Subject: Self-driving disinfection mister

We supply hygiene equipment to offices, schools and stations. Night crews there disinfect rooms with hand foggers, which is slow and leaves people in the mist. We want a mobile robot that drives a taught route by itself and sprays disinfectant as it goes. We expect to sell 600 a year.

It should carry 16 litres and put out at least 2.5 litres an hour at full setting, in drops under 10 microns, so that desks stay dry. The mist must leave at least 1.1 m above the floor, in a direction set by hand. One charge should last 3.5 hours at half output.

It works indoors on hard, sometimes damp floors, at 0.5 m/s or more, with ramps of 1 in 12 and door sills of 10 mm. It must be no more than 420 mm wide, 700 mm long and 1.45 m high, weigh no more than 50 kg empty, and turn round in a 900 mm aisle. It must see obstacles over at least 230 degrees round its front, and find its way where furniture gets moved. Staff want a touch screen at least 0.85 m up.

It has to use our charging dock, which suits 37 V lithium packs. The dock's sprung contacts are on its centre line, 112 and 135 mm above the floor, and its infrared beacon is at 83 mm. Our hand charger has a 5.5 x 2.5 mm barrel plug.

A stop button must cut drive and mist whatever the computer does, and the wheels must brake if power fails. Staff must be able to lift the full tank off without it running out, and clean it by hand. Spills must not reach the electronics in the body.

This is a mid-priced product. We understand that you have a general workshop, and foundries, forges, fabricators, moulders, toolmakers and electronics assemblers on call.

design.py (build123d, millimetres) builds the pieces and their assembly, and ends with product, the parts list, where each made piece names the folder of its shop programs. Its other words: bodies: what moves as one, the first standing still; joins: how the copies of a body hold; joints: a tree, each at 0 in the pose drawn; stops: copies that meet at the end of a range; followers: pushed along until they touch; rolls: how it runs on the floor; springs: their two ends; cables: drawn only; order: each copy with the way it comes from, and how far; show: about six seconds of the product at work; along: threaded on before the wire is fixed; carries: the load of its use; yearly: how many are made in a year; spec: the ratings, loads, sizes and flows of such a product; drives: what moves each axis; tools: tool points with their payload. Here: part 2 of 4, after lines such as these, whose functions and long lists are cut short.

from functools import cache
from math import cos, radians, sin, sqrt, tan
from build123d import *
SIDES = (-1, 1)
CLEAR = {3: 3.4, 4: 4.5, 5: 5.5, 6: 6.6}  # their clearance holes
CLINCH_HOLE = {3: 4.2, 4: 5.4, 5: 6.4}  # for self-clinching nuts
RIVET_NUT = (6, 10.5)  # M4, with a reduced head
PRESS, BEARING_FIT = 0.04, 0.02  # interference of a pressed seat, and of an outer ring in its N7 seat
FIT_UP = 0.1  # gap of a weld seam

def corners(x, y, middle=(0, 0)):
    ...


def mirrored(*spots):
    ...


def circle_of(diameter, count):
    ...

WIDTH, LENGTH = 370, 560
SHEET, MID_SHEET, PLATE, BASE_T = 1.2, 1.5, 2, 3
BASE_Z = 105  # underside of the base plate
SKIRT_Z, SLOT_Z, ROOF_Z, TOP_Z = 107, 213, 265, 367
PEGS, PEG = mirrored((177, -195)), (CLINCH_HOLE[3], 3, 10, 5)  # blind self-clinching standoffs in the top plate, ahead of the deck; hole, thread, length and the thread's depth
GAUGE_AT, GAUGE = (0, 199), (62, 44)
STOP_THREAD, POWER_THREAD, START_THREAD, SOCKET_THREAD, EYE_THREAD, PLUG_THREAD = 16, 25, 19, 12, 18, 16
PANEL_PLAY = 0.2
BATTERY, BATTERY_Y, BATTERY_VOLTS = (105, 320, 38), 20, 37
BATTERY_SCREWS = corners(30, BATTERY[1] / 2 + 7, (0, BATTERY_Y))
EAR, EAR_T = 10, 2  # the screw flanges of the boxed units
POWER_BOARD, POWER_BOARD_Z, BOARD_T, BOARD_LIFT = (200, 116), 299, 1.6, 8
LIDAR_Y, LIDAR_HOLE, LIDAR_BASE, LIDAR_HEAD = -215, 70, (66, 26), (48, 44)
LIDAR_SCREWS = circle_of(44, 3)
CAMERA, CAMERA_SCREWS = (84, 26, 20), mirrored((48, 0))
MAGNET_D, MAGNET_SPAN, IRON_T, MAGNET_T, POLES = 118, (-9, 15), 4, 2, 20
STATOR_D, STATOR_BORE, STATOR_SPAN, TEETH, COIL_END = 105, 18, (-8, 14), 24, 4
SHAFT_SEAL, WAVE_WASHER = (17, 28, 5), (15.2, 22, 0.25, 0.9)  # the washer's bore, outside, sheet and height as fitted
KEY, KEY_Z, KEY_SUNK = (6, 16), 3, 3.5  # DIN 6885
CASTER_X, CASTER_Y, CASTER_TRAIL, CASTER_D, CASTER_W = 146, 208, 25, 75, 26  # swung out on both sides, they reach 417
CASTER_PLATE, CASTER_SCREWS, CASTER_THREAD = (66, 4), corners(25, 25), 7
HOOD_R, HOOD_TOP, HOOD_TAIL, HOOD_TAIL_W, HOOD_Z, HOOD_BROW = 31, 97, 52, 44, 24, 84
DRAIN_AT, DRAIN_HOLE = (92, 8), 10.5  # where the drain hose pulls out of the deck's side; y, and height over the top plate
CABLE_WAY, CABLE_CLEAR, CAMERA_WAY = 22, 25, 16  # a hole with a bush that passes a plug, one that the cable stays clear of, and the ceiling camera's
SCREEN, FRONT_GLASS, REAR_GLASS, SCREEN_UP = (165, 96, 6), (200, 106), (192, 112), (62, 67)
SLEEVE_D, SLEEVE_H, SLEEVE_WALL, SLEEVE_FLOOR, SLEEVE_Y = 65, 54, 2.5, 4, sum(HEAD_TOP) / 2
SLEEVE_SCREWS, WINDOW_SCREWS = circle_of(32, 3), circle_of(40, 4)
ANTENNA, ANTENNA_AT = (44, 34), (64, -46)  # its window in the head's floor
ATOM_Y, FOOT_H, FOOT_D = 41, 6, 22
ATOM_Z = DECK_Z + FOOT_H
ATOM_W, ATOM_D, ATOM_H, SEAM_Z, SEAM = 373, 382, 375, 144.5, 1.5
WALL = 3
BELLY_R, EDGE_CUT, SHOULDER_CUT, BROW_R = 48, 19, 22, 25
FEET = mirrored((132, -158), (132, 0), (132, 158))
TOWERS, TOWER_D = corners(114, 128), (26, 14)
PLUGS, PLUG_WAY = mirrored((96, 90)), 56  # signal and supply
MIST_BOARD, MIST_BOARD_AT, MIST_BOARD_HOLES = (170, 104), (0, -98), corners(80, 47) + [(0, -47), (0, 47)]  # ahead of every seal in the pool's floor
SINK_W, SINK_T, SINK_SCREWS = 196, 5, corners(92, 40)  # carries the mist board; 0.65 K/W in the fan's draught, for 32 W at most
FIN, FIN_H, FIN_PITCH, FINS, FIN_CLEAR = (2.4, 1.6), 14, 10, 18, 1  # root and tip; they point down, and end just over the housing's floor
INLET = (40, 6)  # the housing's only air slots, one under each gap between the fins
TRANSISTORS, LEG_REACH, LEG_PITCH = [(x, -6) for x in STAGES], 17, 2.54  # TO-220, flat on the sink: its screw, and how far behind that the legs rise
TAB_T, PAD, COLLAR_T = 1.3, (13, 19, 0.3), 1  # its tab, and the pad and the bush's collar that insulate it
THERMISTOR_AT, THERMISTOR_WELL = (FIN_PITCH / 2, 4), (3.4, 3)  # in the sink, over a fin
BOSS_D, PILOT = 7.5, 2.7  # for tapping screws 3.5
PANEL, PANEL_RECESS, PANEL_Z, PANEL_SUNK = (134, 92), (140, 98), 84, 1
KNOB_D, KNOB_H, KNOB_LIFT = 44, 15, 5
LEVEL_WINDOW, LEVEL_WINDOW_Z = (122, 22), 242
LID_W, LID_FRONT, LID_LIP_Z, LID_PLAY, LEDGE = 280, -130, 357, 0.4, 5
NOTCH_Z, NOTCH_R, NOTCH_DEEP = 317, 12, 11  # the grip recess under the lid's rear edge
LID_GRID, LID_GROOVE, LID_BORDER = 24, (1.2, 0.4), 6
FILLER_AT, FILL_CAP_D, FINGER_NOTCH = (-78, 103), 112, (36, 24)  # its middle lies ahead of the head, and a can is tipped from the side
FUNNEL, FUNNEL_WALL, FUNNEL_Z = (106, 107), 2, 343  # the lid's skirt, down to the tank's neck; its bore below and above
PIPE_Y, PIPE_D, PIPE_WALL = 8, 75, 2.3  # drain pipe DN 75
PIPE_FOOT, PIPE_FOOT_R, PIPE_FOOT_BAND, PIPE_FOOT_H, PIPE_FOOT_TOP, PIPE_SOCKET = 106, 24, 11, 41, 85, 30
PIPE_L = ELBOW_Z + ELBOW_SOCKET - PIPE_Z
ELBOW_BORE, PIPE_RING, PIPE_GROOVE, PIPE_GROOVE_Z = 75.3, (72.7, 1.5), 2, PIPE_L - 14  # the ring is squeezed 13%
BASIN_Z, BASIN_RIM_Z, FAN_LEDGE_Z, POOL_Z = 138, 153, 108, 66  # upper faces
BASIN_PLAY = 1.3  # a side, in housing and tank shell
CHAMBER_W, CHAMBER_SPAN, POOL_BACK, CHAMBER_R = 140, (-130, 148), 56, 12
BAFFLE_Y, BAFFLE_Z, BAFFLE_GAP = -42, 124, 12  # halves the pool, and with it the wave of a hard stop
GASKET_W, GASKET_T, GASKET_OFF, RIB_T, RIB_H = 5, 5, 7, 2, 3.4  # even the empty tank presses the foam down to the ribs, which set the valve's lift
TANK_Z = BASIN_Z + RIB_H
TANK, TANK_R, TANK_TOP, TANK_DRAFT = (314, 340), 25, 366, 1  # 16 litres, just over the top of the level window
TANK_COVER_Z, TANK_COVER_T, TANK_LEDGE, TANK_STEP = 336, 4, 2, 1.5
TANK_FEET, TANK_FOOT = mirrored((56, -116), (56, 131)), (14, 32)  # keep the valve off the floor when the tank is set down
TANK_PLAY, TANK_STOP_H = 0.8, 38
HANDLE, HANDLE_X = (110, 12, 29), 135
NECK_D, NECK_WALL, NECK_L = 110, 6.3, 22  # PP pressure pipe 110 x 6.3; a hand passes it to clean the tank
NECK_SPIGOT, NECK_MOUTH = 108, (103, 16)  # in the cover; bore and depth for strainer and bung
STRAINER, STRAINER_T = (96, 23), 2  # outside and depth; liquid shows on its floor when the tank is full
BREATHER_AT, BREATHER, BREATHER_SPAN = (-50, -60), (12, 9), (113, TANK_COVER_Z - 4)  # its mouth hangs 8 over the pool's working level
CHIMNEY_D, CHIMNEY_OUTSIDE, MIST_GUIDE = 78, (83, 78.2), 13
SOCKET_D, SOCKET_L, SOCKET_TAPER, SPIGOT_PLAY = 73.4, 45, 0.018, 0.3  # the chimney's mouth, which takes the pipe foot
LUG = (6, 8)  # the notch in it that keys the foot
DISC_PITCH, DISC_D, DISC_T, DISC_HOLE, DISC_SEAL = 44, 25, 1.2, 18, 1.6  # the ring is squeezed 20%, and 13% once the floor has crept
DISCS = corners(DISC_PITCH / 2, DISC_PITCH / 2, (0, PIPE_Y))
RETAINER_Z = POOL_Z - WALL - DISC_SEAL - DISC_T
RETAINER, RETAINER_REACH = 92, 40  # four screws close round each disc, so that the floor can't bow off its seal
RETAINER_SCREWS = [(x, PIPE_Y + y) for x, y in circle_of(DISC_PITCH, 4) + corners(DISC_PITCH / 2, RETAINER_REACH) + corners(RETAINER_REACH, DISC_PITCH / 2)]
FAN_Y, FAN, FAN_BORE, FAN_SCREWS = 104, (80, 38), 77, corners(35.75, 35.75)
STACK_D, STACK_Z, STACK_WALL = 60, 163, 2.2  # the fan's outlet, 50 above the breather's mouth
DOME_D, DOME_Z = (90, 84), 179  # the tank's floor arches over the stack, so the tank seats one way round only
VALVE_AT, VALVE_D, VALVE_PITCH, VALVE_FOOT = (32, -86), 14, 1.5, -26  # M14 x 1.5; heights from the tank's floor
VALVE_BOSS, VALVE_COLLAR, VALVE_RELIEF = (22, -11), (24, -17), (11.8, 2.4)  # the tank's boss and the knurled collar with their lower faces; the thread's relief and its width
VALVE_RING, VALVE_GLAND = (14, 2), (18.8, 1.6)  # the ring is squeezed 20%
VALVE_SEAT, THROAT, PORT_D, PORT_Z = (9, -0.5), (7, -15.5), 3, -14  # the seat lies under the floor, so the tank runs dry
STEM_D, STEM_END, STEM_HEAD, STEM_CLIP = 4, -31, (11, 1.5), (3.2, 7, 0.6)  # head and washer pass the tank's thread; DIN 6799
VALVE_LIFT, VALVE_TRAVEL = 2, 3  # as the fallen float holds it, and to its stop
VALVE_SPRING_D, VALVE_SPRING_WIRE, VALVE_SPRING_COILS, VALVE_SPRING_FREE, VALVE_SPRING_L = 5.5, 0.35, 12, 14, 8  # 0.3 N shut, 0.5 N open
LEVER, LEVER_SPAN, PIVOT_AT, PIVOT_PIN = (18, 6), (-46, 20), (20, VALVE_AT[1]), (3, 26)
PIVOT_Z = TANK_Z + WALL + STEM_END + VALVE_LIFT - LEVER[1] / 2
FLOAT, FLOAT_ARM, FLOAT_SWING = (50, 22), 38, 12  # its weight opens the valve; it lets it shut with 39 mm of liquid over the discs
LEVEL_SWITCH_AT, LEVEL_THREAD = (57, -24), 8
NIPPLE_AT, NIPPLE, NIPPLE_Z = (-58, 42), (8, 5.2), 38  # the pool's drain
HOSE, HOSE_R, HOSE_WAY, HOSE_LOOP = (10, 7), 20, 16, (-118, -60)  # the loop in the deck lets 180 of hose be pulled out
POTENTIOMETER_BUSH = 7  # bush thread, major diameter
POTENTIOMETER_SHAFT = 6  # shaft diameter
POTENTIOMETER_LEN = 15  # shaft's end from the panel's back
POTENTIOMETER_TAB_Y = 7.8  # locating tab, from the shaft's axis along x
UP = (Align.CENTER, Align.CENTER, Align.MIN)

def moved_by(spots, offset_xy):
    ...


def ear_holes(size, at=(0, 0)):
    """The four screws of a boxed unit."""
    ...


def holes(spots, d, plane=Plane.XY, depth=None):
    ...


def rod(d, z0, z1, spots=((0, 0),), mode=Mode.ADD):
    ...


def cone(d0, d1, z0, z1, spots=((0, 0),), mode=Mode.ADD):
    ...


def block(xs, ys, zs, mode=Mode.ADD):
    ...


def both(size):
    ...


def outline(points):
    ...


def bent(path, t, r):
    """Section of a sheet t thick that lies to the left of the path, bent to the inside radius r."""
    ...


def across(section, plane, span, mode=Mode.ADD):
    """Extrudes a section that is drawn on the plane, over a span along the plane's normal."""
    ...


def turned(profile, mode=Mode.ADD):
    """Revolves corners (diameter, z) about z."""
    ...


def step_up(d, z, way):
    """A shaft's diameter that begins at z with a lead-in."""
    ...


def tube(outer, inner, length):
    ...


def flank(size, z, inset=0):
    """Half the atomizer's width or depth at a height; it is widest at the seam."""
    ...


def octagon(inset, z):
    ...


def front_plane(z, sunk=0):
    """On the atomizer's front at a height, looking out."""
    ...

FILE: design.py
@cache
def housing_body(inset):
    """The lower half as one solid; with an inset, the room in it."""
    with BuildPart() as body:
        with BuildSketch(Plane.XZ) as front:
            low, high = flank(ATOM_W, inset, inset), flank(ATOM_W, SEAM_Z, inset)
            Polygon((-low, inset), (low, inset), (high, SEAM_Z), (-high, SEAM_Z), align=None)
            fillet(front.vertices().group_by(Axis.Y)[0], BELLY_R - inset)
        extrude(amount=ATOM_D / 2 - inset, both=True)
        ends = [edge for face in body.faces().filter_by(Axis.Y) for edge in face.edges() if edge.center().Z < SEAM_Z - 1]
        chamfer(ends, EDGE_CUT - inset * (2 - sqrt(2)))
        low, high = flank(ATOM_D, 0, inset), flank(ATOM_D, SEAM_Z, inset)
        across(outline([(-low, 0), (low, 0), (high, SEAM_Z), (-high, SEAM_Z)]), Plane.YZ, both(2 * ATOM_W), Mode.INTERSECT)
    return body.part


def panel_recess(reach):
    """The knob panel's recess and the holes for the potentiometer's bush and tab, which a side core forms."""
    with BuildPart() as recess:
        with BuildSketch(front_plane(PANEL_Z, PANEL_SUNK)):
            RectangleRounded(*PANEL_RECESS, 4)
        extrude(amount=reach, dir=(0, -1, 0))
        with BuildSketch(front_plane(PANEL_Z, WALL)):
            Circle(POTENTIOMETER_BUSH / 2 + 0.15)
            with Locations((POTENTIOMETER_TAB_Y, 0)):
                Circle(1.5)
        extrude(amount=reach, dir=(0, -1, 0))
    return recess.part


TOWER_TOP, TOWER_TIP = BASIN_Z - WALL, 11
SINK_Z, FOOT_BOSS_H = WALL + FIN_CLEAR + FIN_H + SINK_T, 12  # the sink's upper face


def make_housing():
    with BuildPart() as housing:
        add(housing_body(0))
        add(housing_body(WALL), mode=Mode.SUBTRACT)
        with BuildSketch(Plane.XY.offset(SEAM_Z - SEAM)):  # shadow groove of the seam
            Rectangle(2 * ATOM_W, 2 * ATOM_D)
            add(octagon(1.2, SEAM_Z), mode=Mode.SUBTRACT)
        extrude(amount=SEAM, mode=Mode.SUBTRACT)
        shoulder = TOWER_TOP - TOWER_TIP  # hollow towers carry the basin
        cone(*TOWER_D, 0, shoulder, TOWERS)
        cone(BOSS_D + 1, BOSS_D + 0.6, shoulder, TOWER_TOP, TOWERS)
        cone(TOWER_D[0] - 5, TOWER_D[1] - 5, 0, shoulder - 2.5, TOWERS, Mode.SUBTRACT)
        holes(TOWERS, PILOT)
        bosses = moved_by(SINK_SCREWS, MIST_BOARD_AT)
        cone(BOSS_D, BOSS_D - 0.4, WALL, SINK_Z - SINK_T, bosses)
        cone(PILOT - 0.2, PILOT + 0.1, WALL, SINK_Z - SINK_T, bosses, Mode.SUBTRACT)
        with BuildSketch(), Locations(MIST_BOARD_AT), GridLocations(FIN_PITCH, 0, FINS - 1, 1):
            SlotOverall(*INLET, rotation=90)
        extrude(amount=WALL, mode=Mode.SUBTRACT)
        cone(BOSS_D, BOSS_D - 0.4, WALL, FOOT_BOSS_H, FEET)
        rod(PILOT, 0, FOOT_BOSS_H - 2.5, FEET, Mode.SUBTRACT)
        holes([NIPPLE_AT], HOSE_WAY)
        holes(PLUGS, PLUG_THREAD + PANEL_PLAY)
        add(panel_recess(10), mode=Mode.SUBTRACT)
    return housing.part


def sink_section():
    """A flat base, whose top is z = 0, and tapered fins under it."""
    with BuildSketch() as section:
        Rectangle(SINK_W, SINK_T, align=(Align.CENTER, Align.MAX))
        with Locations((0, -SINK_T)), GridLocations(FIN_PITCH, 0, FINS, 1):
            add(wedge(0, *FIN[::-1], -FIN_H, 0))
    return section.sketch


def make_heat_sink():
    """All the air that the fan draws rises through the floor's slots between its fins, and leaves at both ends."""
    with BuildPart() as sink:
        across(sink_section(), Plane.XZ, both(MIST_BOARD[1]))
        holes(MIST_BOARD_HOLES + TRANSISTORS, 3)
        holes(SINK_SCREWS, 4)
        holes([THERMISTOR_AT], THERMISTOR_WELL[0], depth=THERMISTOR_WELL[1])
    return sink.part


@cache
def shell_body(inset):
    """The upper half as one solid; with an inset, the room in it."""
    top = ATOM_H - inset
    with BuildPart() as body:
        loft([Plane.XY.offset(z) * octagon(inset, z) for z in (SEAM_Z, top)], ruled=True)
        x = flank(ATOM_W, ATOM_H) - SHOULDER_CUT - inset * (sqrt(2) - 1)
        across(outline([(x + ATOM_H, top - ATOM_H), (x, top), (-x, top), (-x - ATOM_H, top - ATOM_H)]), Plane.XZ, both(2 * ATOM_D), Mode.INTERSECT)
        with BuildSketch(Plane.YZ) as side:
            low, high = flank(ATOM_D, SEAM_Z, inset), flank(ATOM_D, top, inset)
            Polygon((-low, SEAM_Z), (low, SEAM_Z), (high, top), (-high, top), align=None)
            fillet(side.vertices().group_by(Axis.Y)[-1], BROW_R - inset)
        extrude(amount=ATOM_W, both=True, mode=Mode.INTERSECT)
    return body.part


def level_slot(reach):
    with BuildPart() as slot:
        with BuildSketch(front_plane(LEVEL_WINDOW_Z, WALL)):
            SlotOverall(*LEVEL_WINDOW, rotation=90)
        extrude(amount=reach, dir=(0, -1, 0))
    return slot.part


LID_BACK = flank(ATOM_D, ATOM_H) - BROW_R  # where the lid begins to curve down


def notch_section(out=0):
    """The lid's opening seen from behind, with its round lower corners; or so far outside it."""
    x, z = LID_W / 2 + out, NOTCH_Z - out
    with BuildSketch() as section:
        Polygon((1 - x, z), (x - 1, z), (x, ATOM_H), (-x, ATOM_H), align=None)
        fillet(section.vertices().group_by(Axis.Y)[0], NOTCH_R + out)
    return section.sketch


def behind_recess():
    """What lies behind the front edge of the grip recess."""
    y = flank(ATOM_D, NOTCH_Z) - NOTCH_DEEP
    with BuildPart() as room:
        across(outline([(y + 0.7, NOTCH_Z - WALL), (ATOM_D, NOTCH_Z - WALL), (ATOM_D, ATOM_H), (y - 0.4, ATOM_H)]), Plane.YZ, both(ATOM_W))
    return room.part


def make_tank_shell():
    under = ATOM_H - WALL
    with BuildPart() as shell:
        add(shell_body(0))
        add(shell_body(WALL), mode=Mode.SUBTRACT)
        with BuildPart():  # cheeks and sill of the grip recess
            across(notch_section(2), Plane.XZ, (-ATOM_D, 0))
            add(behind_recess(), mode=Mode.INTERSECT)
            add(shell_body(WALL / 2), mode=Mode.INTERSECT)
        across(notch_section(), Plane.XZ, (-ATOM_D, -LID_FRONT), Mode.SUBTRACT)
        with BuildSketch(Plane.XY.offset(under)):  # ledge under the lid
            with Locations((0, LID_BACK - 2)):
                Rectangle(LID_W + 4, LID_BACK - LID_FRONT, align=(Align.CENTER, Align.MAX))
                Rectangle(LID_W - 2 * LEDGE, LID_BACK - 2 - LID_FRONT - LEDGE, align=(Align.CENTER, Align.MAX), mode=Mode.SUBTRACT)
        extrude(amount=-2)
        add(level_slot(10), mode=Mode.SUBTRACT)
    return shell.part


def diamonds():
    """The grooves that run across lid and fill cap."""
    with BuildSketch() as pattern:
        for angle in (45, -45):
            with Locations(Location((0, PIPE_Y), angle)), GridLocations(LID_GRID, 0, 17, 1):
                Rectangle(LID_GROOVE[0], 2 * LID_W)
    return pattern.sketch


def funnel(out, mode):
    """The bore of the lid's skirt, or so far outside it."""
    cone(FUNNEL[0] + 2 * out, FUNNEL[1] + 2 * out, FUNNEL_Z, ATOM_H, [FILLER_AT], mode)


def make_lid():
    """Drops into the shell; its rear edge curves down as a grip. A skirt leads what is poured into the tank's neck."""
    x, field = LID_W / 2 - LID_PLAY - 0.2, grown((LID_W, LID_BACK - LID_FRONT), -LID_BORDER)
    with BuildPart() as lid:
        add(shell_body(0))
        add(shell_body(WALL), mode=Mode.SUBTRACT)
        across(outline([(-x, LID_LIP_Z), (x, LID_LIP_Z), (x - 0.3, ATOM_H), (0.3 - x, ATOM_H)]), Plane.XZ, (-ATOM_D, -LID_FRONT - LID_PLAY), Mode.INTERSECT)
        funnel(FUNNEL_WALL, Mode.ADD)
        with BuildSketch(Plane.XY.offset(ATOM_H)):  # diamond pattern, with a groove round it
            add(diamonds())
            with Locations((0, (LID_FRONT + LID_BACK) / 2)):
                Rectangle(*field, mode=Mode.INTERSECT)
            add(band(field, 1, -LID_GROOVE[0] / 2, LID_GROOVE[0], (0, (LID_FRONT + LID_BACK) / 2)))
            with Locations(FILLER_AT):
                Circle(FILL_CAP_D / 2 + 2, mode=Mode.SUBTRACT)
            with Locations((0, PIPE_Y)):
                Circle(SOCKET_D / 2 + 8, mode=Mode.SUBTRACT)
        extrude(amount=-LID_GROOVE[1], mode=Mode.SUBTRACT)
        holes([(0, PIPE_Y)], SOCKET_D + 10)
        funnel(0, Mode.SUBTRACT)
        holes([FILLER_AT], FILL_CAP_D, Plane.XY.offset(ATOM_H), WALL / 2)
    return lid.part


def make_fill_cap():
    """Lies flush in the lid's rebate, which is z = 0, over the tank's bung; the notch takes a gloved finger."""
    d = FILL_CAP_D - 2 * LID_PLAY
    with BuildPart() as cap:
        rod(d, 0, WALL / 2)
        rod(FUNNEL[0], -WALL / 2, 0)
        with BuildSketch(Plane.XY.offset(WALL / 2)):
            with Locations((-FILLER_AT[0], -FILLER_AT[1])):
                add(diamonds())
            Circle(FUNNEL[0] / 2 - 1, mode=Mode.INTERSECT)
        extrude(amount=-LID_GROOVE[1], mode=Mode.SUBTRACT)
        with BuildSketch(), Locations((0, d / 2)):
            RectangleRounded(FINGER_NOTCH[0], 2 * FINGER_NOTCH[1], 12)
        extrude(amount=WALL, both=True, mode=Mode.SUBTRACT)
    return cap.part


def make_level_window():
    with BuildPart() as window:
        with BuildSketch():
            SlotOverall(LEVEL_WINDOW[0] - 0.3, LEVEL_WINDOW[1] - 0.3, rotation=90)
        extrude(amount=-WALL)
    return window.part


def make_knob_panel():
    with BuildPart() as panel:
        with BuildSketch():
            RectangleRounded(*PANEL, 2)
        extrude(amount=PLATE)
        holes([(0, 0)], POTENTIOMETER_BUSH + 0.4)
    return panel.part


KNOB_WALL, KNOB_HUB = 2, (9, 4)


def make_knob():
    """Pushed on the split, splined 6 mm shaft, down to a shoulder; the groove is its pointer."""
    roof = KNOB_H - KNOB_WALL
    with BuildPart() as knob:
        cone(KNOB_D, KNOB_D - 2, 0, KNOB_H)
        chamfer(knob.edges().sort_by(Axis.Z)[-1], 1.2)
        cone(KNOB_D - 2 * KNOB_WALL, KNOB_D - 2 * KNOB_WALL - 2, 0, roof, mode=Mode.SUBTRACT)
        cone(KNOB_HUB[0] - 0.4, KNOB_HUB[0], KNOB_HUB[1], roof)
        rod(POTENTIOMETER_SHAFT - 0.09, 0, POTENTIOMETER_LEN - KNOB_LIFT, mode=Mode.SUBTRACT)
        cone(POTENTIOMETER_SHAFT - 1.2, POTENTIOMETER_SHAFT - 1.6, 0, roof, mode=Mode.SUBTRACT)
        block(both(1.5), (-KNOB_D / 2 + 4, -2), (KNOB_H - 0.6, KNOB_H), Mode.SUBTRACT)
    return knob.part


def rounded_block(size, radius, z0, z1, draft, at=(0, 0), mode=Mode.ADD):
    """A block with round corners, of that size at z0, that widens toward z1 by the draft."""
    with BuildSketch() as plan, Locations(at):
        RectangleRounded(*size, radius)
    extrude(Plane.XY.offset(z0) * plan.sketch, z1 - z0, taper=-draft, mode=mode)


def grown(size, by):
    return tuple(length + 2 * by for length in size)


GATE_POST_D, GATE_POST_AT = 4.2, (CHIMNEY_D / 2 + 2.8, PIPE_Y)  # leads the melt from the sprue to the floor
TANK_SLOPE = tan(radians(TANK_DRAFT))
COVER_SEAT = TANK_LEDGE - WALL + (TANK_COVER_Z - TANK_Z - WALL) * TANK_SLOPE  # how far the cover's seat lies outside the tank's floor


def socket_d(z):
    """The chimney's mouth at a height."""
    return SOCKET_D - (TANK_TOP - z) * SOCKET_TAPER


def chimney_d(z):
    """The chimney's outside at a height."""
    return CHIMNEY_OUTSIDE[0] - (CHIMNEY_OUTSIDE[0] - CHIMNEY_OUTSIDE[1]) * (z - TANK_Z) / (TANK_TOP - TANK_Z)


def dome(out, mode):
    cone(DOME_D[0] + 2 * out, DOME_D[1] + 2 * out, TANK_Z, DOME_Z + out, [(0, FAN_Y)], mode)


def tank_feet(inset, mode):
    cone(TANK_FOOT[0] - 2 - 2 * inset, TANK_FOOT[0] - 2 * inset, TANK_Z - TANK_FOOT[1] + inset, TANK_Z + WALL, TANK_FEET, mode)


def make_tank():
    """Its cover is welded on a ledge, and the rim above holds a spill. The mist rises through the chimney, whose skirt makes the air sweep the pool."""
    pipe, step, neck, boss = [(0, PIPE_Y)], TANK_COVER_Z - WALL, TANK_TOP - SOCKET_L, TANK_Z + WALL + VALVE_BOSS[1]
    out = TANK_STEP + (step - TANK_Z) * TANK_SLOPE
    with BuildPart() as tank:
        rounded_block(TANK, TANK_R, TANK_Z, step, TANK_DRAFT)
        fillet(tank.edges().group_by(Axis.Z)[0], 2 * WALL)
        rounded_block(grown(TANK, out), TANK_R + out, step, TANK_TOP, TANK_DRAFT)
        with BuildPart(mode=Mode.SUBTRACT) as room:
            rounded_block(grown(TANK, -WALL), TANK_R - WALL, TANK_Z + WALL, TANK_COVER_Z, TANK_DRAFT)
            fillet(room.edges().group_by(Axis.Z)[0], WALL)
            rounded_block(grown(TANK, COVER_SEAT), TANK_R + COVER_SEAT, TANK_COVER_Z, TANK_TOP, TANK_DRAFT)
        cone(*CHIMNEY_OUTSIDE, TANK_Z, TANK_TOP, pipe)
        cone(CHIMNEY_OUTSIDE[0] - 0.6, CHIMNEY_OUTSIDE[0], TANK_Z - MIST_GUIDE, TANK_Z, pipe)
        cone(GATE_POST_D, GATE_POST_D + 0.6, TANK_Z - TANK_FOOT[1], TANK_Z, [GATE_POST_AT])
        cone(CHIMNEY_D, socket_d(neck), TANK_Z - MIST_GUIDE, neck, pipe, Mode.SUBTRACT)
        cone(socket_d(neck), SOCKET_D, neck, TANK_TOP, pipe, Mode.SUBTRACT)
        notch = outline([(-LUG[0] / 2, TANK_TOP - LUG[1]), (LUG[0] / 2, TANK_TOP - LUG[1]), (LUG[0] / 2 + 0.2, TANK_TOP), (-LUG[0] / 2 - 0.2, TANK_TOP)])
        across(notch, Plane.XZ, (-PIPE_Y - CHIMNEY_D, -PIPE_Y), Mode.SUBTRACT)
        dome(WALL, Mode.ADD)
        dome(0, Mode.SUBTRACT)
        tank_feet(0, Mode.ADD)
        tank_feet(2.5, Mode.SUBTRACT)
        cone(VALVE_BOSS[0], VALVE_BOSS[0] + 0.4, boss, TANK_Z, [VALVE_AT])
        holes([VALVE_AT], VALVE_GLAND[0], Plane.XY.offset(boss), VALVE_GLAND[1])
        holes([VALVE_AT], VALVE_D)
        cone(BREATHER[0] + 5, BREATHER[0] + 5.4, TANK_Z - 2 * WALL, TANK_Z, [BREATHER_AT])
        holes([BREATHER_AT], BREATHER[0] + 2 * FIT_UP)
    return tank.part


def make_tank_cover():
    """Shuts the tank, so that no wave gets out."""
    out = COVER_SEAT - 2 * FIT_UP
    with BuildPart() as cover:
        with BuildSketch():
            RectangleRounded(*grown(TANK, out), TANK_R + out)
        extrude(amount=TANK_COVER_T)
        holes([(0, PIPE_Y)], chimney_d(TANK_COVER_Z) + 4 * FIT_UP)
        holes([FILLER_AT], NECK_SPIGOT + 2 * FIT_UP)
    return cover.part

NECK_BORE = NECK_D - 2 * NECK_WALL
NECK_OUTSIDE = [*step_up(NECK_SPIGOT, 0, -1), (NECK_SPIGOT, -TANK_COVER_T), (NECK_D, -TANK_COVER_T)]
NECK_INSIDE = [(NECK_MOUTH[0] + 1.5, 0), (NECK_MOUTH[0], -2), (NECK_MOUTH[0], -NECK_MOUTH[1]), (NECK_BORE, -NECK_MOUTH[1])]


def make_filler_neck():
    """Hangs in the cover, flush with its top at z = 0, so that a spill runs into the tank. The strainer lies on its shoulder, under the bung."""
    with BuildPart() as neck:
        turned([*NECK_OUTSIDE, (NECK_D, -NECK_L), (NECK_BORE, -NECK_L), *NECK_INSIDE[::-1]])
    return neck.part


def make_breather():
    """The tank's only air way, also while it is filled. If the valve leaks, the rising pool shuts its mouth, and the tank stops running as an upturned bottle does."""
    return tube(*BREATHER, BREATHER_SPAN[1] - BREATHER_SPAN[0])


CHAMBER = (CHAMBER_W, CHAMBER_SPAN[1] - CHAMBER_SPAN[0])
CHAMBER_AT = (0, sum(CHAMBER_SPAN) / 2)
POOL = (CHAMBER_W, POOL_BACK - CHAMBER_SPAN[0])
POOL_AT = (0, (POOL_BACK + CHAMBER_SPAN[0]) / 2)
FAN_FIXINGS = moved_by(FAN_SCREWS, (0, FAN_Y))


def band(size, radius, start, width, at=(0, 0)):
    """A closed strip round a rounded rectangle, so far outside it."""
    with BuildSketch() as strip, Locations(at):
        RectangleRounded(*grown(size, start + width), radius + start + width)
        RectangleRounded(*grown(size, start), radius + start, mode=Mode.SUBTRACT)
    return strip.sketch


@cache
def basin_body(inset):
    """The basin as one solid: tray, fan ledge and pool; with an inset, the room in it."""
    out = WALL - inset
    with BuildPart() as body:
        extrude(Plane.XY.offset(BASIN_RIM_Z) * octagon(WALL + BASIN_PLAY + inset, SEAM_Z), BASIN_Z - out - BASIN_RIM_Z, taper=1)
        rounded_block(grown(CHAMBER, out), CHAMBER_R + out, BASIN_Z, FAN_LEDGE_Z - out, -1, CHAMBER_AT)
        rounded_block(grown(POOL, out), CHAMBER_R + out, BASIN_Z, POOL_Z - out, -1, POOL_AT)
    return body.part


TANK_STOPS = [[Location((x, y, BASIN_Z), 90 - 90 * x / abs(x)) for x, y in corners(TANK[0] / 2, TANK[1] / 2 - 60)],
              [Location((x, y, BASIN_Z), 90 * y / abs(y)) for x, y in corners(TANK[0] / 2 - 40, TANK[1] / 2)]]


def tank_stop(room):
    """A rib between the tank's wall, x = 0, and the shell's outside. One edge leads the tank in, before the valve meets its lever, and holds it; the other leads the shell on."""
    rim, rim_h = room - WALL - BASIN_PLAY, BASIN_RIM_Z - BASIN_Z
    edge = [(TANK_PLAY, 0), (rim - 2, 0), (rim - 2, rim_h), (rim - 0.3, rim_h), (10, TANK_STOP_H), (7, TANK_STOP_H), (TANK_PLAY + 0.6, TANK_STOP_H - 16)]
    with BuildPart() as rib:
        across(outline([(-1.3, 0), (1.3, 0), (0.8, TANK_STOP_H), (-0.8, TANK_STOP_H)]), Plane.YZ, (0, room))
        across(outline(edge), Plane.XZ, both(WALL), Mode.INTERSECT)
    return rib.part


def wedge(middle, root, tip, z0, z1):
    """Section of a drafted rib."""
    return outline([(middle - root / 2, z0), (middle + root / 2, z0), (middle + tip / 2, z1), (middle - tip / 2, z1)])


def lever_post():
    """Two cheeks and a web, round z through the pivot; the lever's pin drops into their open slots, and the valve above keeps it there."""
    top, slot = TANK_Z + WALL + VALVE_COLLAR[1] - 2, PIVOT_PIN[0] + 0.4
    seat = PIVOT_Z + (slot - PIVOT_PIN[0]) / 2
    with BuildPart() as post:
        for side in SIDES:
            across(wedge(side * (LEVER[0] / 2 + 1.5), 3, 1.6, POOL_Z, top), Plane.YZ, both(LEVER[0]))
        across(wedge(0, 16, 12, POOL_Z, top), Plane.XZ, both(2 * LEVER[0]), Mode.INTERSECT)
        across(wedge(0, 2.4, 1.6, POOL_Z, PIVOT_Z - 12), Plane.XZ, both(LEVER[0] + 3))
        across(wedge(0, slot, slot + 0.8, seat, top), Plane.XZ, both(2 * LEVER[0]), Mode.SUBTRACT)
        holes([(0, seat)], slot, Plane.XZ)
    return post.part


FAN_BOSS_Z, BASIN_GATE_AT = FAN_LEDGE_Z + 9.5, (-NIPPLE_AT[0], NIPPLE_AT[1])
FLOAT_AT, FLOAT_Z = (PIVOT_AT[0] - FLOAT_ARM, PIVOT_AT[1]), PIVOT_Z - LEVER[1] / 2 - FLOAT[1]


def make_basin():
    """Closes the housing, and its rim centres the tank shell. The pool lies under the chimney, the fan's stack behind it."""
    under, fan = POOL_Z - WALL, [(0, FAN_Y)]
    stops, post = [tank_stop((shell - tank) / 2) for shell, tank in zip((ATOM_W, ATOM_D), TANK)], lever_post()
    with BuildPart() as basin:
        add(basin_body(0))
        add(basin_body(WALL), mode=Mode.SUBTRACT)
        for start in (GASKET_OFF - RIB_T - 0.5, GASKET_OFF + GASKET_W + 0.5):  # the gasket's groove, on whose ribs the tank stands
            extrude(Plane.XY.offset(BASIN_Z) * band(CHAMBER, CHAMBER_R, start, RIB_T, CHAMBER_AT), RIB_H, taper=1)
        for stop, places in zip(stops, TANK_STOPS):
            with Locations(*places):
                add(stop)
        with Locations(PIVOT_AT):
            add(post)
        cone(5, 4.4, POOL_Z, FLOAT_Z, [FLOAT_AT])  # the fallen float rests on it
        with BuildPart():
            across(wedge(BAFFLE_Y, 2.8, 1.6, POOL_Z, BAFFLE_Z), Plane.YZ, both(CHAMBER_W + 1))
            across(wedge(0, BAFFLE_GAP, BAFFLE_GAP + 2, POOL_Z, BAFFLE_Z), Plane.XZ, both(ATOM_D), Mode.SUBTRACT)
        cone(FAN_BORE + 2 * STACK_WALL, STACK_D + 2 * STACK_WALL, FAN_LEDGE_Z, STACK_Z, fan)
        cone(FAN_BORE, STACK_D, FAN_LEDGE_Z, STACK_Z, fan, Mode.SUBTRACT)
        cone(FAN_BORE + 0.4, FAN_BORE, FAN_LEDGE_Z - WALL, FAN_LEDGE_Z, fan, Mode.SUBTRACT)
        cone(BOSS_D - 0.5, BOSS_D - 0.9, FAN_LEDGE_Z, FAN_BOSS_Z, FAN_FIXINGS)  # closed above
        rod(PILOT, FAN_LEDGE_Z - WALL, FAN_BOSS_Z - 2.5, FAN_FIXINGS, Mode.SUBTRACT)
        cone(NIPPLE[0] - 0.4, NIPPLE[0] + 0.2, NIPPLE_Z, under, [NIPPLE_AT])  # takes the drain hose
        cone(NIPPLE[1], NIPPLE[1] + 0.6, NIPPLE_Z, POOL_Z, [NIPPLE_AT], Mode.SUBTRACT)
        with BuildSketch(Plane.XY.offset(under)), Locations((0, PIPE_Y)):  # ribs tie the pockets to the screws between them
            Rectangle(DISC_PITCH + RIB_T, DISC_PITCH + RIB_T)
            Rectangle(DISC_PITCH - RIB_T, DISC_PITCH - RIB_T, mode=Mode.SUBTRACT)
        extrude(amount=RETAINER_Z - under)
        cone(DISC_D + 3.8, DISC_D + 4.2, RETAINER_Z, under, DISCS)  # a pocket for each disc and its seal
        rod(DISC_D + 0.4, RETAINER_Z, RETAINER_Z + DISC_T + 0.2, DISCS, Mode.SUBTRACT)
        rod(DISC_D - 1.2, RETAINER_Z, under, DISCS, Mode.SUBTRACT)
        holes(DISCS, DISC_HOLE)
        cone(BOSS_D - 0.2, BOSS_D, RETAINER_Z, under, RETAINER_SCREWS)
        cone(3.8, 4.4, NIPPLE_Z, under, [BASIN_GATE_AT])  # leads the melt from the sprue to the floor
        cone(BOSS_D, BOSS_D - 0.4, POOL_Z, POOL_Z + 6, RETAINER_SCREWS)  # closed above, so that the screws stay dry
        rod(PILOT, RETAINER_Z, POOL_Z + 3.5, RETAINER_SCREWS, Mode.SUBTRACT)
        holes([LEVEL_SWITCH_AT], LEVEL_THREAD + PANEL_PLAY)
        holes(TOWERS, 4.5)
    return basin.part


def make_gasket():
    """Soft semi-closed-cell EPDM, 3 kPa at its squeeze; it keeps the mist in the chamber, and has no liquid standing against it."""
    with BuildPart() as gasket:
        extrude(band(CHAMBER, CHAMBER_R, GASKET_OFF, GASKET_W), GASKET_T)
    return gasket.part


def make_disc_retainer():
    with BuildPart() as retainer:
        with BuildSketch():
            RectangleRounded(RETAINER, RETAINER, 16)
        extrude(amount=-PLATE)
        holes(moved_by(DISCS, (0, -PIPE_Y)), DISC_D - 5)
        holes(moved_by(RETAINER_SCREWS, (0, -PIPE_Y)), 4)
    return retainer.part


CLIP_Z = STEM_END + 1.4  # underside of the clip, with the valve shut
VALVE_SPRING_Z = CLIP_Z + STEM_CLIP[2] + VALVE_LIFT
VALVE_OUTSIDE = [*step_up(VALVE_D, VALVE_FOOT, 1), (VALVE_D, VALVE_COLLAR[1]), *step_up(*VALVE_COLLAR, 1)]
VALVE_LIP = [VALVE_SEAT, (VALVE_RELIEF[0], VALVE_SEAT[1] - 1), (VALVE_D, VALVE_SEAT[1] - 2), (VALVE_D, VALVE_BOSS[1]), (VALVE_COLLAR[0], VALVE_BOSS[1])]
VALVE_GROOVE = (VALVE_BOSS[1], VALVE_BOSS[1] + VALVE_RELIEF[1])
VALVE_GUIDE, VALVE_POCKET = STEM_D + 0.2, (VALVE_SPRING_D + 0.5, VALVE_SPRING_Z + VALVE_SPRING_L)


def make_valve_sleeve():
    """Is screwed by hand into the tank's floor, which is z = 0, and comes out with stem and washer.
    The liquid passes seat and throat and leaves by the port; below lie the stem's guide and the spring's pocket."""
    with BuildPart() as sleeve:
        turned([(0, VALVE_FOOT), *VALVE_OUTSIDE, *VALVE_LIP[::-1], (0, VALVE_SEAT[1])])
        turned([(VALVE_RELIEF[0], VALVE_GROOVE[0]), (VALVE_D, VALVE_GROOVE[0]), (VALVE_D, VALVE_GROOVE[1]), (VALVE_RELIEF[0], VALVE_GROOVE[1])], Mode.SUBTRACT)
        rod(THROAT[0], THROAT[1], VALVE_SEAT[1], mode=Mode.SUBTRACT)
        rod(VALVE_POCKET[0], VALVE_FOOT, VALVE_POCKET[1], mode=Mode.SUBTRACT)
        holes([(0, 0)], VALVE_GUIDE)
        holes([(0, PORT_Z)], PORT_D, Plane.XZ.offset(VALVE_COLLAR[0] / 2), VALVE_COLLAR[0] / 2)
    return sleeve.part


STEM_NECK = VALVE_SEAT[1] + STEM_HEAD[1]  # the washer is as thick as the head
STEM_SHANK = [*step_up(STEM_D, STEM_END, 1), (STEM_D, STEM_NECK), (STEM_HEAD[0], STEM_NECK)]
STEM_TOP, STEM_GROOVE = STEM_NECK + STEM_HEAD[1], (CLIP_Z, CLIP_Z + STEM_CLIP[2] + 0.04)


def make_valve_stem():
    """A poppet that its spring and the liquid shut, so the tank can be lifted full. Heights are those in the sleeve with the valve shut."""
    with BuildPart() as stem:
        turned([(0, STEM_END), *STEM_SHANK, (STEM_HEAD[0], STEM_TOP), (0, STEM_TOP)])
        turned([(STEM_CLIP[0], STEM_GROOVE[0]), (STEM_D, STEM_GROOVE[0]), (STEM_D, STEM_GROOVE[1]), (STEM_CLIP[0], STEM_GROOVE[1])], Mode.SUBTRACT)
    return stem.part


def make_valve_spring():
    return tube(VALVE_SPRING_D, VALVE_SPRING_D - 2 * VALVE_SPRING_WIRE, VALVE_SPRING_L)


PIVOT_HOLE = PIVOT_PIN[0] - 0.1


def make_float_lever():
    """Its origin is the pivot. The float hangs on the long arm, and the short one lifts the valve's stem."""
    with BuildPart() as lever:
        with BuildSketch(), Locations((sum(LEVER_SPAN) / 2, 0)):
            RectangleRounded(LEVER_SPAN[1] - LEVER_SPAN[0], LEVER[0], 3)
        extrude(amount=LEVER[1] / 2, both=True)
        holes([(-FLOAT_ARM, 0)], CLEAR[4])
        holes([(0, 0)], PIVOT_HOLE, Plane.XZ)
    return lever.part


def foot_body(inset):
    """The pipe foot's skirt as one solid: a rounded square that runs into a circle."""
    with BuildPart() as body:
        rounded_block(grown((PIPE_FOOT, PIPE_FOOT), -inset), PIPE_FOOT_R - inset, PIPE_FOOT_BAND, 0, 1)
        rise = PIPE_FOOT_H - PIPE_FOOT_BAND
        sections = []
        for size, radius, z in ((PIPE_FOOT, PIPE_FOOT_R, PIPE_FOOT_BAND), (PIPE_FOOT_TOP, PIPE_FOOT_TOP / 2 - 1, PIPE_FOOT_BAND + rise)):
            with BuildSketch() as plan:
                RectangleRounded(size - 2 * inset, size - 2 * inset, radius - inset)
            sections.append(Plane.XY.offset(z) * plan.sketch)
        loft(sections, ruled=True)
    return body.part


FOOT_WALL, FOOT_SPIGOT = 2.4, 50
FOOT_SEAT = PIPE_FOOT_H - PIPE_SOCKET


def make_pipe_foot():
    """Stands on the lid. Its spigot fits the chimney's taper, which keeps the pipe upright, and a lug keeps it from turning; the pipe is cemented into its socket."""
    low, high = (socket_d(ATOM_H + z) - SPIGOT_PLAY for z in (-FOOT_SPIGOT, FOOT_SEAT - FOOT_WALL))
    with BuildPart() as foot:
        add(foot_body(0))
        with BuildPart(mode=Mode.SUBTRACT):
            add(foot_body(FOOT_WALL))
            block(both(PIPE_FOOT), both(PIPE_FOOT), (PIPE_FOOT_H - 3, PIPE_FOOT_H), Mode.SUBTRACT)
        turned([(0, -FOOT_SPIGOT), (low - 1.2, -FOOT_SPIGOT), (low, 1.5 - FOOT_SPIGOT), (high, FOOT_SEAT - FOOT_WALL), (PIPE_D + 4, FOOT_SEAT - FOOT_WALL),
                (PIPE_D + 4.8, PIPE_FOOT_H), (0, PIPE_FOOT_H)])
        with BuildPart():
            tip = TANK_TOP - LUG[1] + 1.5 - ATOM_H
            across(wedge(0, LUG[0] - 0.5, LUG[0] + 0.3, tip, FOOT_SEAT - FOOT_WALL), Plane.XZ, (-PIPE_D, 0))
            cone(PIPE_D + 3.2, PIPE_D + 4, tip, FOOT_SEAT - FOOT_WALL, mode=Mode.INTERSECT)
        cone(PIPE_D + 0.04, PIPE_D + 0.68, FOOT_SEAT, PIPE_FOOT_H, mode=Mode.SUBTRACT)
        cone(low - 3.4, low - 4.6, -FOOT_SPIGOT, FOOT_SEAT, mode=Mode.SUBTRACT)
    return foot.part


def make_pipe():
    """The O-ring in its groove seals the nozzle and keeps it where it is turned."""
    with BuildPart() as pipe:
        rod(PIPE_D, 0, PIPE_L)
        holes([(0, 0)], PIPE_D - 2 * PIPE_WALL)
        turned([(d, PIPE_GROOVE_Z + side * PIPE_GROOVE / 2) for d, side in ((PIPE_RING[0], -1), (PIPE_D, -1), (PIPE_D, 1), (PIPE_RING[0], 1))], Mode.SUBTRACT)
    return pipe.part


# Standard parts

@cache
def make_screw(d, length, head_d, head_h, crown_d, key):
    """Its head bears on z = 0, and the shank points down."""
    with BuildPart() as screw:
        turned([(0, -length), (0.8 * d, -length), (d, 0.1 * d - length), (d, 0), (head_d, 0), (head_d, head_h * (0.9 if crown_d > 0.8 * head_d else 0.25)),
                ((head_d + crown_d) / 2 + 0.15 * (head_d - crown_d), head_h * (0.94 if crown_d > 0.8 * head_d else 0.65)), (crown_d, head_h), (0, head_h)])
        with BuildSketch(Plane.XY.offset(head_h)):
            RegularPolygon(key / 2, 6, major_radius=False)
        extrude(amount=-0.6 * head_h, mode=Mode.SUBTRACT)
    return screw.part


def button_screw(d, length):
    """ISO 7380"""
    return make_screw(d, length, *{3: (5.7, 1.65, 2.8, 2), 4: (7.6, 2.2, 3.6, 2.5), 5: (9.5, 2.75, 4.4, 3), 6: (10.5, 3.3, 5.4, 4)}[d])


def cap_screw(length):
    """ISO 4762 M5"""
    return make_screw(5, length, 8.5, 5, 7.7, 4)


def tapping_screw(length):
    return make_screw(3.5, length, 6.6, 2.9, 4.5, 2)


def hexagon(across_flats, z0, z1):
    with BuildSketch() as flats:
        RegularPolygon(across_flats / 2, 6, major_radius=False)
    across(flats.sketch, Plane.XY, (z0, z1))


def make_nut(d, across_flats, height):
    with BuildPart() as nut:
        hexagon(across_flats, 0, height)
        holes([(0, 0)], d)
    return nut.part


def make_standoff(length):
    """M3, with a stud at its foot."""
    with BuildPart() as standoff:
        hexagon(5.5, 0, length)
        rod(3, length - 6, length, mode=Mode.SUBTRACT)
        rod(3, -6, 0)
    return standoff.part


def revolved(*profile):
    with BuildPart() as part:
        turned(profile)
    return part.part


def make_clinch_nut(d):
    body, height = {3: (6.3, 1.5), 4: (7.9, 2), 5: (8.7, 2)}[d]
    return revolved((d, -0.9), (CLINCH_HOLE[d], -0.9), (CLINCH_HOLE[d], 0), (body, 0), (body, height), (d, height))


def make_rivet_nut():
    """Flush with z = 0; the bulge behind the wall is left out"""
    d, length = RIVET_NUT
    return revolved((4.8, 0), (d, 0), (d, -length), (4, -length), (4, 6 - length), (4.8, 6 - length))


def make_cable_bush():
    """Its flange bears on z = 0, and its shank is pushed through the wall."""
    bore = CABLE_WAY - 3
    return revolved((bore, 1.5), (CABLE_WAY + 3, 1.5), (CABLE_WAY + 3, 0), (CABLE_WAY + 0.06, 0), (CABLE_WAY + 0.06, -5), (CABLE_WAY - 1, -6), (bore, -6))


def make_stud(length):
    return revolved((0, 0), (3, 0), (3, length - 0.4), (2.3, length), (0, length))


def make_peg():
    """Closed at its foot, so that no spill runs down through it."""
    hole, bore, length, deep = PEG
    d = hole + PRESS
    return revolved((0, 0), (d, 0), (d, length), (bore, length), (bore, length - deep), (0, length - deep))


def make_grommet(hole, bore, panel):
    lip = 2 * hole - bore
    return revolved((bore, -1.5), (hole + 2, -1.5), (hole + 2, 0), (hole, 0), (hole, panel), (lip, panel), (lip, panel + 1.5), (bore, panel + 1.5))


def make_o_ring(bore, cord):
    with BuildPart() as ring:
        Torus((bore + cord) / 2, cord / 2)
    return ring.part


RACE = {15: 20.4, 17: 22.8}  # outside of a bearing's inner ring, by its bore


def make_inner_ring(size):
    return tube(RACE[size[0]], size[0], size[2])


def make_outer_ring(size):
    """With the balls, and a sunk rubber seal on each side."""
    bore, seal, w = RACE[size[0]] + 0.4, size[1] - 4, size[2]
    return revolved((bore, 0.4), (seal, 0.4), (seal, 0), (size[1], 0), (size[1], w), (seal, w), (seal, w - 0.4), (bore, w - 0.4))


def make_shaft_seal():
    """Its back lies on z = 0."""
    bore, outside, w = SHAFT_SEAL
    return revolved((bore + 2, 0), (outside + 0.2, 0), (outside + 0.2, w), (outside - 3, w), (outside - 3, 1.4), (bore + 3.4, 1.4), (bore + 3.4, w - 0.4), (bore + 2, w - 0.4), (bore, w - 1.4))


def make_wave_washer():
    bore, outside, t, height = WAVE_WASHER
    rims = [Edge.make_spline([(x, y, (height - t) * (1 + cos(radians(30 * k))) / 2) for k, (x, y) in enumerate(circle_of(d, 36))], periodic=True) for d in (bore, outside)]
    with BuildPart() as washer:
        extrude(Face.make_surface_from_curves(*rims), amount=t, dir=(0, 0, 1))
    return washer.part


def make_e_clip():
    groove, outside, t = STEM_CLIP
    with BuildPart() as clip:
        with BuildSketch():
            Circle(outside / 2)
            Circle(groove / 2, mode=Mode.SUBTRACT)
            Rectangle(outside, 0.85 * groove, align=(Align.MIN, Align.CENTER), mode=Mode.SUBTRACT)
        extrude(amount=t)
    return clip.part


def make_dowel(d, length):
    """ISO 2338"""
    return revolved((0, 0), (d - 0.6, 0), (d, 0.3), (d, length - 0.3), (d - 0.6, length), (0, length))


def make_key():
    with BuildPart() as key:
        with BuildSketch(Plane.YZ):
            SlotOverall(KEY[1], KEY[0], rotation=90)
        extrude(amount=KEY[0])
    return key.part


# Bought units

COIL_SPAN = (34, 48)  # radii
TOOTH_W, SHOE_T, YOKE_R = 5, 2.5, 33


def make_stator():
    """Laminations on an aluminium spider."""
    with BuildPart() as stator:
        with BuildSketch(Plane.XY.offset(STATOR_SPAN[0])):
            Circle(STATOR_D / 2)
            Circle(STATOR_D / 2 - SHOE_T, mode=Mode.SUBTRACT)
            with PolarLocations(STATOR_D / 2 - 1, TEETH, 180 / TEETH):
                Rectangle(3 * SHOE_T, 2.4, mode=Mode.SUBTRACT)
            Circle(YOKE_R)
            with PolarLocations((YOKE_R + STATOR_D / 2) / 2 - 1, TEETH):
                Rectangle(STATOR_D / 2 - YOKE_R, TOOTH_W)
            with PolarLocations(20.5, 6, 30):
                Circle(5, mode=Mode.SUBTRACT)
            Circle(STATOR_BORE / 2, mode=Mode.SUBTRACT)
            Rectangle(STATOR_BORE / 2 + KEY[0] - KEY_SUNK + 0.3, KEY[0], align=(Align.MIN, Align.CENTER), mode=Mode.SUBTRACT)
        extrude(amount=STATOR_SPAN[1] - STATOR_SPAN[0])
    return stator.part


def make_winding():
    z0, z1 = STATOR_SPAN
    with BuildPart() as winding:
        with PolarLocations(sum(COIL_SPAN) / 2, TEETH), Locations((0, 0, (z0 + z1) / 2)):
            Box(COIL_SPAN[1] - COIL_SPAN[0], TOOTH_W + 3.4, z1 - z0 + 2 * COIL_END)
            Box(COIL_SPAN[1] - COIL_SPAN[0], TOOTH_W, z1 - z0, mode=Mode.SUBTRACT)
        turned([(2 * COIL_SPAN[0] - 5, z0 - COIL_END), (2 * COIL_SPAN[0] + 2, z0 - COIL_END), (2 * COIL_SPAN[0] + 2, z0 - 1), (2 * COIL_SPAN[0] - 5, z0 - 1)])  # links between the coils
    return winding.part


def make_hall_board():
    """Lies on the coil ends; three Hall sensors face the magnets, and a reader faces the encoder ring."""
    top = STATOR_SPAN[0] - COIL_END
    with BuildPart() as board:
        rod(STATOR_D - 2, top - BOARD_T, top)
        holes([(0, 0)], 38)
        with PolarLocations(STATOR_D / 2 - 2, 3, 180 / TEETH, 36), Locations((0, 0, top)):
            Box(1.5, 4, COIL_END - 0.5, align=UP)
        block((22, 28), both(6), (top - BOARD_T - 2.4, top - BOARD_T))
    return board.part


def make_magnet_ring():
    inside = MAGNET_D / 2 - IRON_T
    with BuildPart() as ring:
        with BuildSketch(Plane.XY.offset(MAGNET_SPAN[0])):
            Circle(MAGNET_D / 2 - 0.03)
            Circle(inside - MAGNET_T, mode=Mode.SUBTRACT)
            with PolarLocations(inside - MAGNET_T, POLES):
                Rectangle(2 * MAGNET_T, 2, mode=Mode.SUBTRACT)
        extrude(amount=MAGNET_SPAN[1] - MAGNET_SPAN[0])
    return ring.part


def make_caster_plate():
    with BuildPart() as plate:
        with BuildSketch():
            RectangleRounded(CASTER_PLATE[0], CASTER_PLATE[0], 6)
        extrude(amount=-CASTER_PLATE[1])
        rod(2 * HOOD_R - 4, HOOD_TOP - BASE_Z + 0.1, -CASTER_PLATE[1])  # ball race
        rod(11, -CASTER_THREAD, -CASTER_PLATE[1], CASTER_SCREWS)  # welded nuts
        holes(CASTER_SCREWS, 6)
    return plate.part


def make_caster_fork():
    """Swivels about z; the wheel trails toward +y."""
    def plan(inset):
        with BuildSketch() as shape:
            Circle(HOOD_R - inset)
            Polygon((inset - HOOD_R + 0.6, 6), (HOOD_R - inset - 0.6, 6), (HOOD_TAIL_W / 2 - inset, HOOD_TAIL + inset / 10), (inset - HOOD_TAIL_W / 2, HOOD_TAIL + inset / 10), align=None)
        return shape.sketch

    with BuildPart() as fork:
        across(plan(0), Plane.XY, (HOOD_Z, HOOD_TOP))
        across(plan(4), Plane.XY, (HOOD_Z, HOOD_TOP - 6), Mode.SUBTRACT)
        with BuildSketch(Plane.YZ):
            with BuildLine():
                ThreePointArc((-HOOD_R - 1, HOOD_BROW), (-4, HOOD_BROW - 26), (CASTER_TRAIL - 9, HOOD_Z))
                Polyline((CASTER_TRAIL - 9, HOOD_Z), (-HOOD_R - 1, HOOD_Z), (-HOOD_R - 1, HOOD_BROW))
            make_face()
        extrude(amount=2 * HOOD_R, both=True, mode=Mode.SUBTRACT)
        with Locations(Location((0, CASTER_TRAIL, CASTER_D / 2), (0, 90, 0))):
            Cylinder(4, 2 * HOOD_R)  # axle
            with Locations((0, 0, HOOD_R - 3), (0, 0, 3 - HOOD_R)):
                Cylinder(6, 6)
    return fork.part


def make_caster_wheel():
    with BuildPart() as wheel:
        rod(CASTER_D, -CASTER_W / 2, CASTER_W / 2)
        fillet(wheel.edges().filter_by(GeomType.CIRCLE), CASTER_W / 2 - 2)
        rod(18, -CASTER_W / 2 - 7, CASTER_W / 2 + 7)
        holes([(0, 0)], 8.1)
    return wheel.part


def make_boxed_unit(size, fins=0):
    """Electronics in a case with two screw flanges and a row of keyed sockets."""
    w, d, h = size
    with BuildPart() as unit:
        with BuildSketch():
            RectangleRounded(w, d, 3)
        extrude(amount=h)
        block(both(w - 6), both(d + 2 * EAR), (0, EAR_T))
        holes(ear_holes(size), CLEAR[3])
        if fins:
            with Locations((0, -d / 4, h)), GridLocations((w - 14) / fins, 0, fins, 1):
                Box(3.5, d / 2 - 8, 10, mode=Mode.SUBTRACT)
        with Locations((0, d / 2, h / 2 + 2)), GridLocations(18, 0, int(w // 22), 1):
            Box(12, 3, 7, mode=Mode.SUBTRACT)
    return unit.part


def make_battery():
    """Hangs by two lugs under the base plate, which is z = 0."""
    with BuildPart() as battery:
        block(both(BATTERY[0]), both(BATTERY[1]), (-BATTERY[2] - 3, -3))
        fillet(battery.edges().filter_by(Axis.Y), 5)
        for side in SIDES:
            block(both(76), (side * (BATTERY[1] / 2 - 12), side * (BATTERY[1] / 2 + 13)), (-3, 0))
        holes(moved_by(BATTERY_SCREWS, (0, -BATTERY_Y)), CLEAR[4])
    return battery.part


def make_lidar_base():
    with BuildPart() as base:
        rod(LIDAR_BASE[0], 0, LIDAR_BASE[1])
        holes(LIDAR_SCREWS, 3, depth=6)
    return base.part


def make_lidar_head():
    with BuildPart() as head:
        rod(LIDAR_HEAD[0], 0.1, LIDAR_HEAD[1])
        fillet(head.edges().sort_by(Axis.Z)[-1], 3)
        holes([(x, LIDAR_HEAD[1] - 14) for x in both(18)], 9, Plane.XZ.offset(LIDAR_HEAD[0] / 2), 4)  # sender and receiver
    return head.part


def make_depth_camera():
    with BuildPart() as camera:
        with BuildSketch():
            RectangleRounded(*CAMERA[:2], 8)
        extrude(amount=CAMERA[2])
        block(both(CAMERA[0] + 22), both(12), (0, EAR_T))
        holes(CAMERA_SCREWS, CLEAR[3])
        holes([(x, 0) for x in (-26, 0, 26)], 10, Plane.XY.offset(CAMERA[2]), 1.5)
    return camera.part


CAMERA_H = SLEEVE_H - SLEEVE_FLOOR - PLATE


def make_ceiling_camera():
    """Four pillars round the lens take the window's screws."""
    with BuildPart() as camera:
        turned([(0, 0), (48, 0), (48, 24), (18, 24), (18, 42), (14, 42), (12, 40), (0, 40)])
        rod(6, 24, CAMERA_H, WINDOW_SCREWS)
        holes(SLEEVE_SCREWS, 3, depth=7)
        holes(WINDOW_SCREWS, 3, Plane.XY.offset(CAMERA_H), 7)
    return camera.part


def make_antenna():
    """Its face comes through the head's floor, z = 0 to 1.5, and its rim is stuck on it."""
    with BuildPart() as antenna:
        with BuildSketch():
            RectangleRounded(*grown(ANTENNA, -0.3), 3)
        extrude(amount=MID_SHEET)
        with BuildSketch(Plane.XY.offset(MID_SHEET)):
            RectangleRounded(*grown(ANTENNA, 4), 5)
        extrude(amount=7)
    return antenna.part


def make_transistor():
    """TO-220, with its tab on z = 0 and its screw on the axis. The legs are bent up; their ends in the board's holes are left out"""
    with BuildPart() as transistor:
        block(both(10.2), (-2.8, 12.6), (0, TAB_T))
        block(both(10.2), (3.5, 12.6), (0, 4.5))
        for x in (-LEG_PITCH, 0, LEG_PITCH):
            across(bent([(12, 2.4), (LEG_REACH + 0.25, 2.4), (LEG_REACH + 0.25, BOARD_LIFT - PAD[2])], 0.5, 0.5), Plane.YZ, (x - 0.4, x + 0.4))
        holes([(0, 0)], 3.75)
    return transistor.part


def make_transistor_pad():
    with BuildPart() as pad:
        block(both(PAD[0]), (-4.5, PAD[1] - 4.5), (0, PAD[2]))
        holes([(0, 0)], 3.2)
    return pad.part


def make_transistor_bush():
    """Its collar lies on z = 0."""
    return revolved((3.1, 0.1 - TAB_T), (3.6, 0.1 - TAB_T), (3.6, 0), (6.2, 0), (6.2, COLLAR_T), (3.1, COLLAR_T))


def make_thermistor():
    """Hangs from the board, and dips into heat paste in the sink, whose top is z = 0."""
    with BuildPart() as thermistor:
        rod(THERMISTOR_WELL[0] - 0.2, 0.2 - THERMISTOR_WELL[1], 1.5)
        fillet(thermistor.edges().sort_by(Axis.Z)[0], 1)
        rod(0.5, 1.5, BOARD_LIFT, mirrored((LEG_PITCH / 2, 0)))
    return thermistor.part


def make_screen(glass):
    with BuildPart() as screen:
        with BuildSketch():
            RectangleRounded(*glass, 5)
        extrude(amount=1.1)
        block(both(SCREEN[0]), both(SCREEN[1]), (-SCREEN[2], 0))
    return screen.part


def make_gauge():
    w, h = GAUGE[0] - 4.4, GAUGE[1] - 4.4
    with BuildPart() as gauge:
        block(both(GAUGE[0]), both(GAUGE[1]), (0, 1.5))
        block(both(w), both(h), (-18, 0))
        for side in SIDES:  # snap arms
            block((side * (w / 2 - 3), side * (w / 2 - 1.2)), both(12), (-15, 0), Mode.SUBTRACT)
            across(outline([(side * w / 2, -SHEET - 0.1), (side * (w / 2 + 0.8), -SHEET - 0.1), (side * w / 2, -6)]), Plane.XZ, both(10))
    return gauge.part


def make_barrel(head, thread, length, well=(0, 0)):
    """A part for a round panel hole: its head (diameter, height) bears on z = 0, and a well may be sunk in its face."""
    with BuildPart() as barrel:
        turned([(0, head[1]), (head[0] - 1.2, head[1]), (head[0], head[1] - 0.6), (head[0], 0), (thread, 0), (thread, -length), (0, -length)])
        if well[0]:
            holes([(0, 0)], well[0], Plane.XY.offset(head[1]), well[1])
    return barrel.part


BUTTON_TRAVEL, STOP_TRAVEL = 2.5, 4


def make_button_cap(d):
    return revolved((0, -2), (d - 0.2, -2), (d - 0.2, 2), (d - 1.2, 2.5), (0, 2.5))


def make_stop_head():
    return revolved((0, 1), (11.8, 1), (11.8, 13), (30, 15), (30, 24), (24, 26.5), (0, 27))

def make_level_switch():
    """Two reed contacts in the stem, and a magnet in each float: the lower one reports an empty pool, the upper one a flood."""
    with BuildPart() as switch:
        rod(LEVEL_THREAD, -12, 60)
        for d, z0, z1 in ((15, 0, 5), (19, 14, 30), (12, 30, 32), (12, 36, 38), (19, 38, 54), (12, 58, 60)):  # flange, floats and their stops
            rod(d, z0, z1)
    return switch.part


def make_panel_socket():
    """GX16: its flange lies behind the panel, on z = 0."""
    return revolved((0, -11.5), (PLUG_THREAD, -11.5), (PLUG_THREAD, 0), (19, 0), (19, 2.5), (16, 2.5), (16, 7.5), (0, 7.5))


PLUG_RING, PLUG_L = 6.4, 35  # how far the ring is screwed on, and the length from it


def make_cable_plug():
    return revolved((PLUG_THREAD, 0), (19, 0), (19, 9), (17, 9), (17, PLUG_L - 7), (11, PLUG_L), (0, PLUG_L), (0, PLUG_RING), (PLUG_THREAD, PLUG_RING))


def make_float():
    """Hangs from z = 0 by a tapped hole."""
    d, h = FLOAT
    with BuildPart() as body:
        rod(d, -h, 0)
        fillet(body.edges().filter_by(GeomType.CIRCLE), 4)
        holes([(0, 0)], 4, depth=8)
    return body.part


def make_strainer():
    """Its flange lies on z = 0, and it is lifted out by the post; the mesh in its windows is left out"""
    (d, depth), t = STRAINER, STRAINER_T
    with BuildPart() as strainer:
        turned([(0, -depth), (d, -depth), (d, 0), (NECK_MOUTH[0] - 0.6, 0), (NECK_MOUTH[0] - 0.6, t), (d - 2 * t, t), (d - 2 * t, t - depth), (8, t - depth), (8, 4), (16, 7), (16, 9), (0, 9)])
        with PolarLocations(d / 2, 8), Locations((0, 0, 2 * t - depth)):
            Box(12, 28, depth / 2, align=UP, mode=Mode.SUBTRACT)
        holes(circle_of(0.6 * d, 6), 25)
    return strainer.part


def make_bung():
    """Its skirt stands on the strainer's flange, z = 0, and shuts the tank airtight."""
    d, h = NECK_MOUTH[0] + 0.6, NECK_MOUTH[1]
    with BuildPart() as bung:
        turned([(0, h - 4), (d - 10, h - 4), (d - 8, 0), (d - 2, 0), (d, 2), (d, h - 1), (d - 2, h), (0, h)])
        block(both(60), both(6), (h, h + 20))  # grip
    return bung.part


def make_handle():
    """Stands on z = 0, along y."""
    length, w, h = HANDLE
    y = length / 2
    with BuildPart() as handle:
        across(bent([(y, 0), (y, h), (-y, h), (-y, 0)], 7, 6), Plane.YZ, both(w))
        for side in SIDES:
            block(both(w + 4), (side * (y - 9), side * (y + 12)), (0, 3))
    return handle.part


def make_drain_hose():
    """From the nipple under the pool, through housing and deck, and round a loop to the hole in the deck's side.
    To drain pool and tank it is pulled out by its plug, led into a can and unplugged."""
    (x, y), z, out = NIPPLE_AT, TOP_Z + DRAIN_AT[1] - ATOM_Z, DRAIN_AT[0] - ATOM_Y
    start = (x, y, NIPPLE_Z + 14)
    with BuildPart() as hose:
        with BuildLine() as way:
            FilletPolyline(start, (x, y, z), (x, HOSE_LOOP[1], z), (*HOSE_LOOP, z), (HOSE_LOOP[0], out, z), (-WIDTH / 2, out, z), radius=HOSE_R)
        with BuildSketch(Plane(start)):
            Circle(HOSE[0] / 2)
            Circle(HOSE[1] / 2, mode=Mode.SUBTRACT)
        sweep(path=way.wire())
    return hose.part


DRAIN_PLUG_L = 14
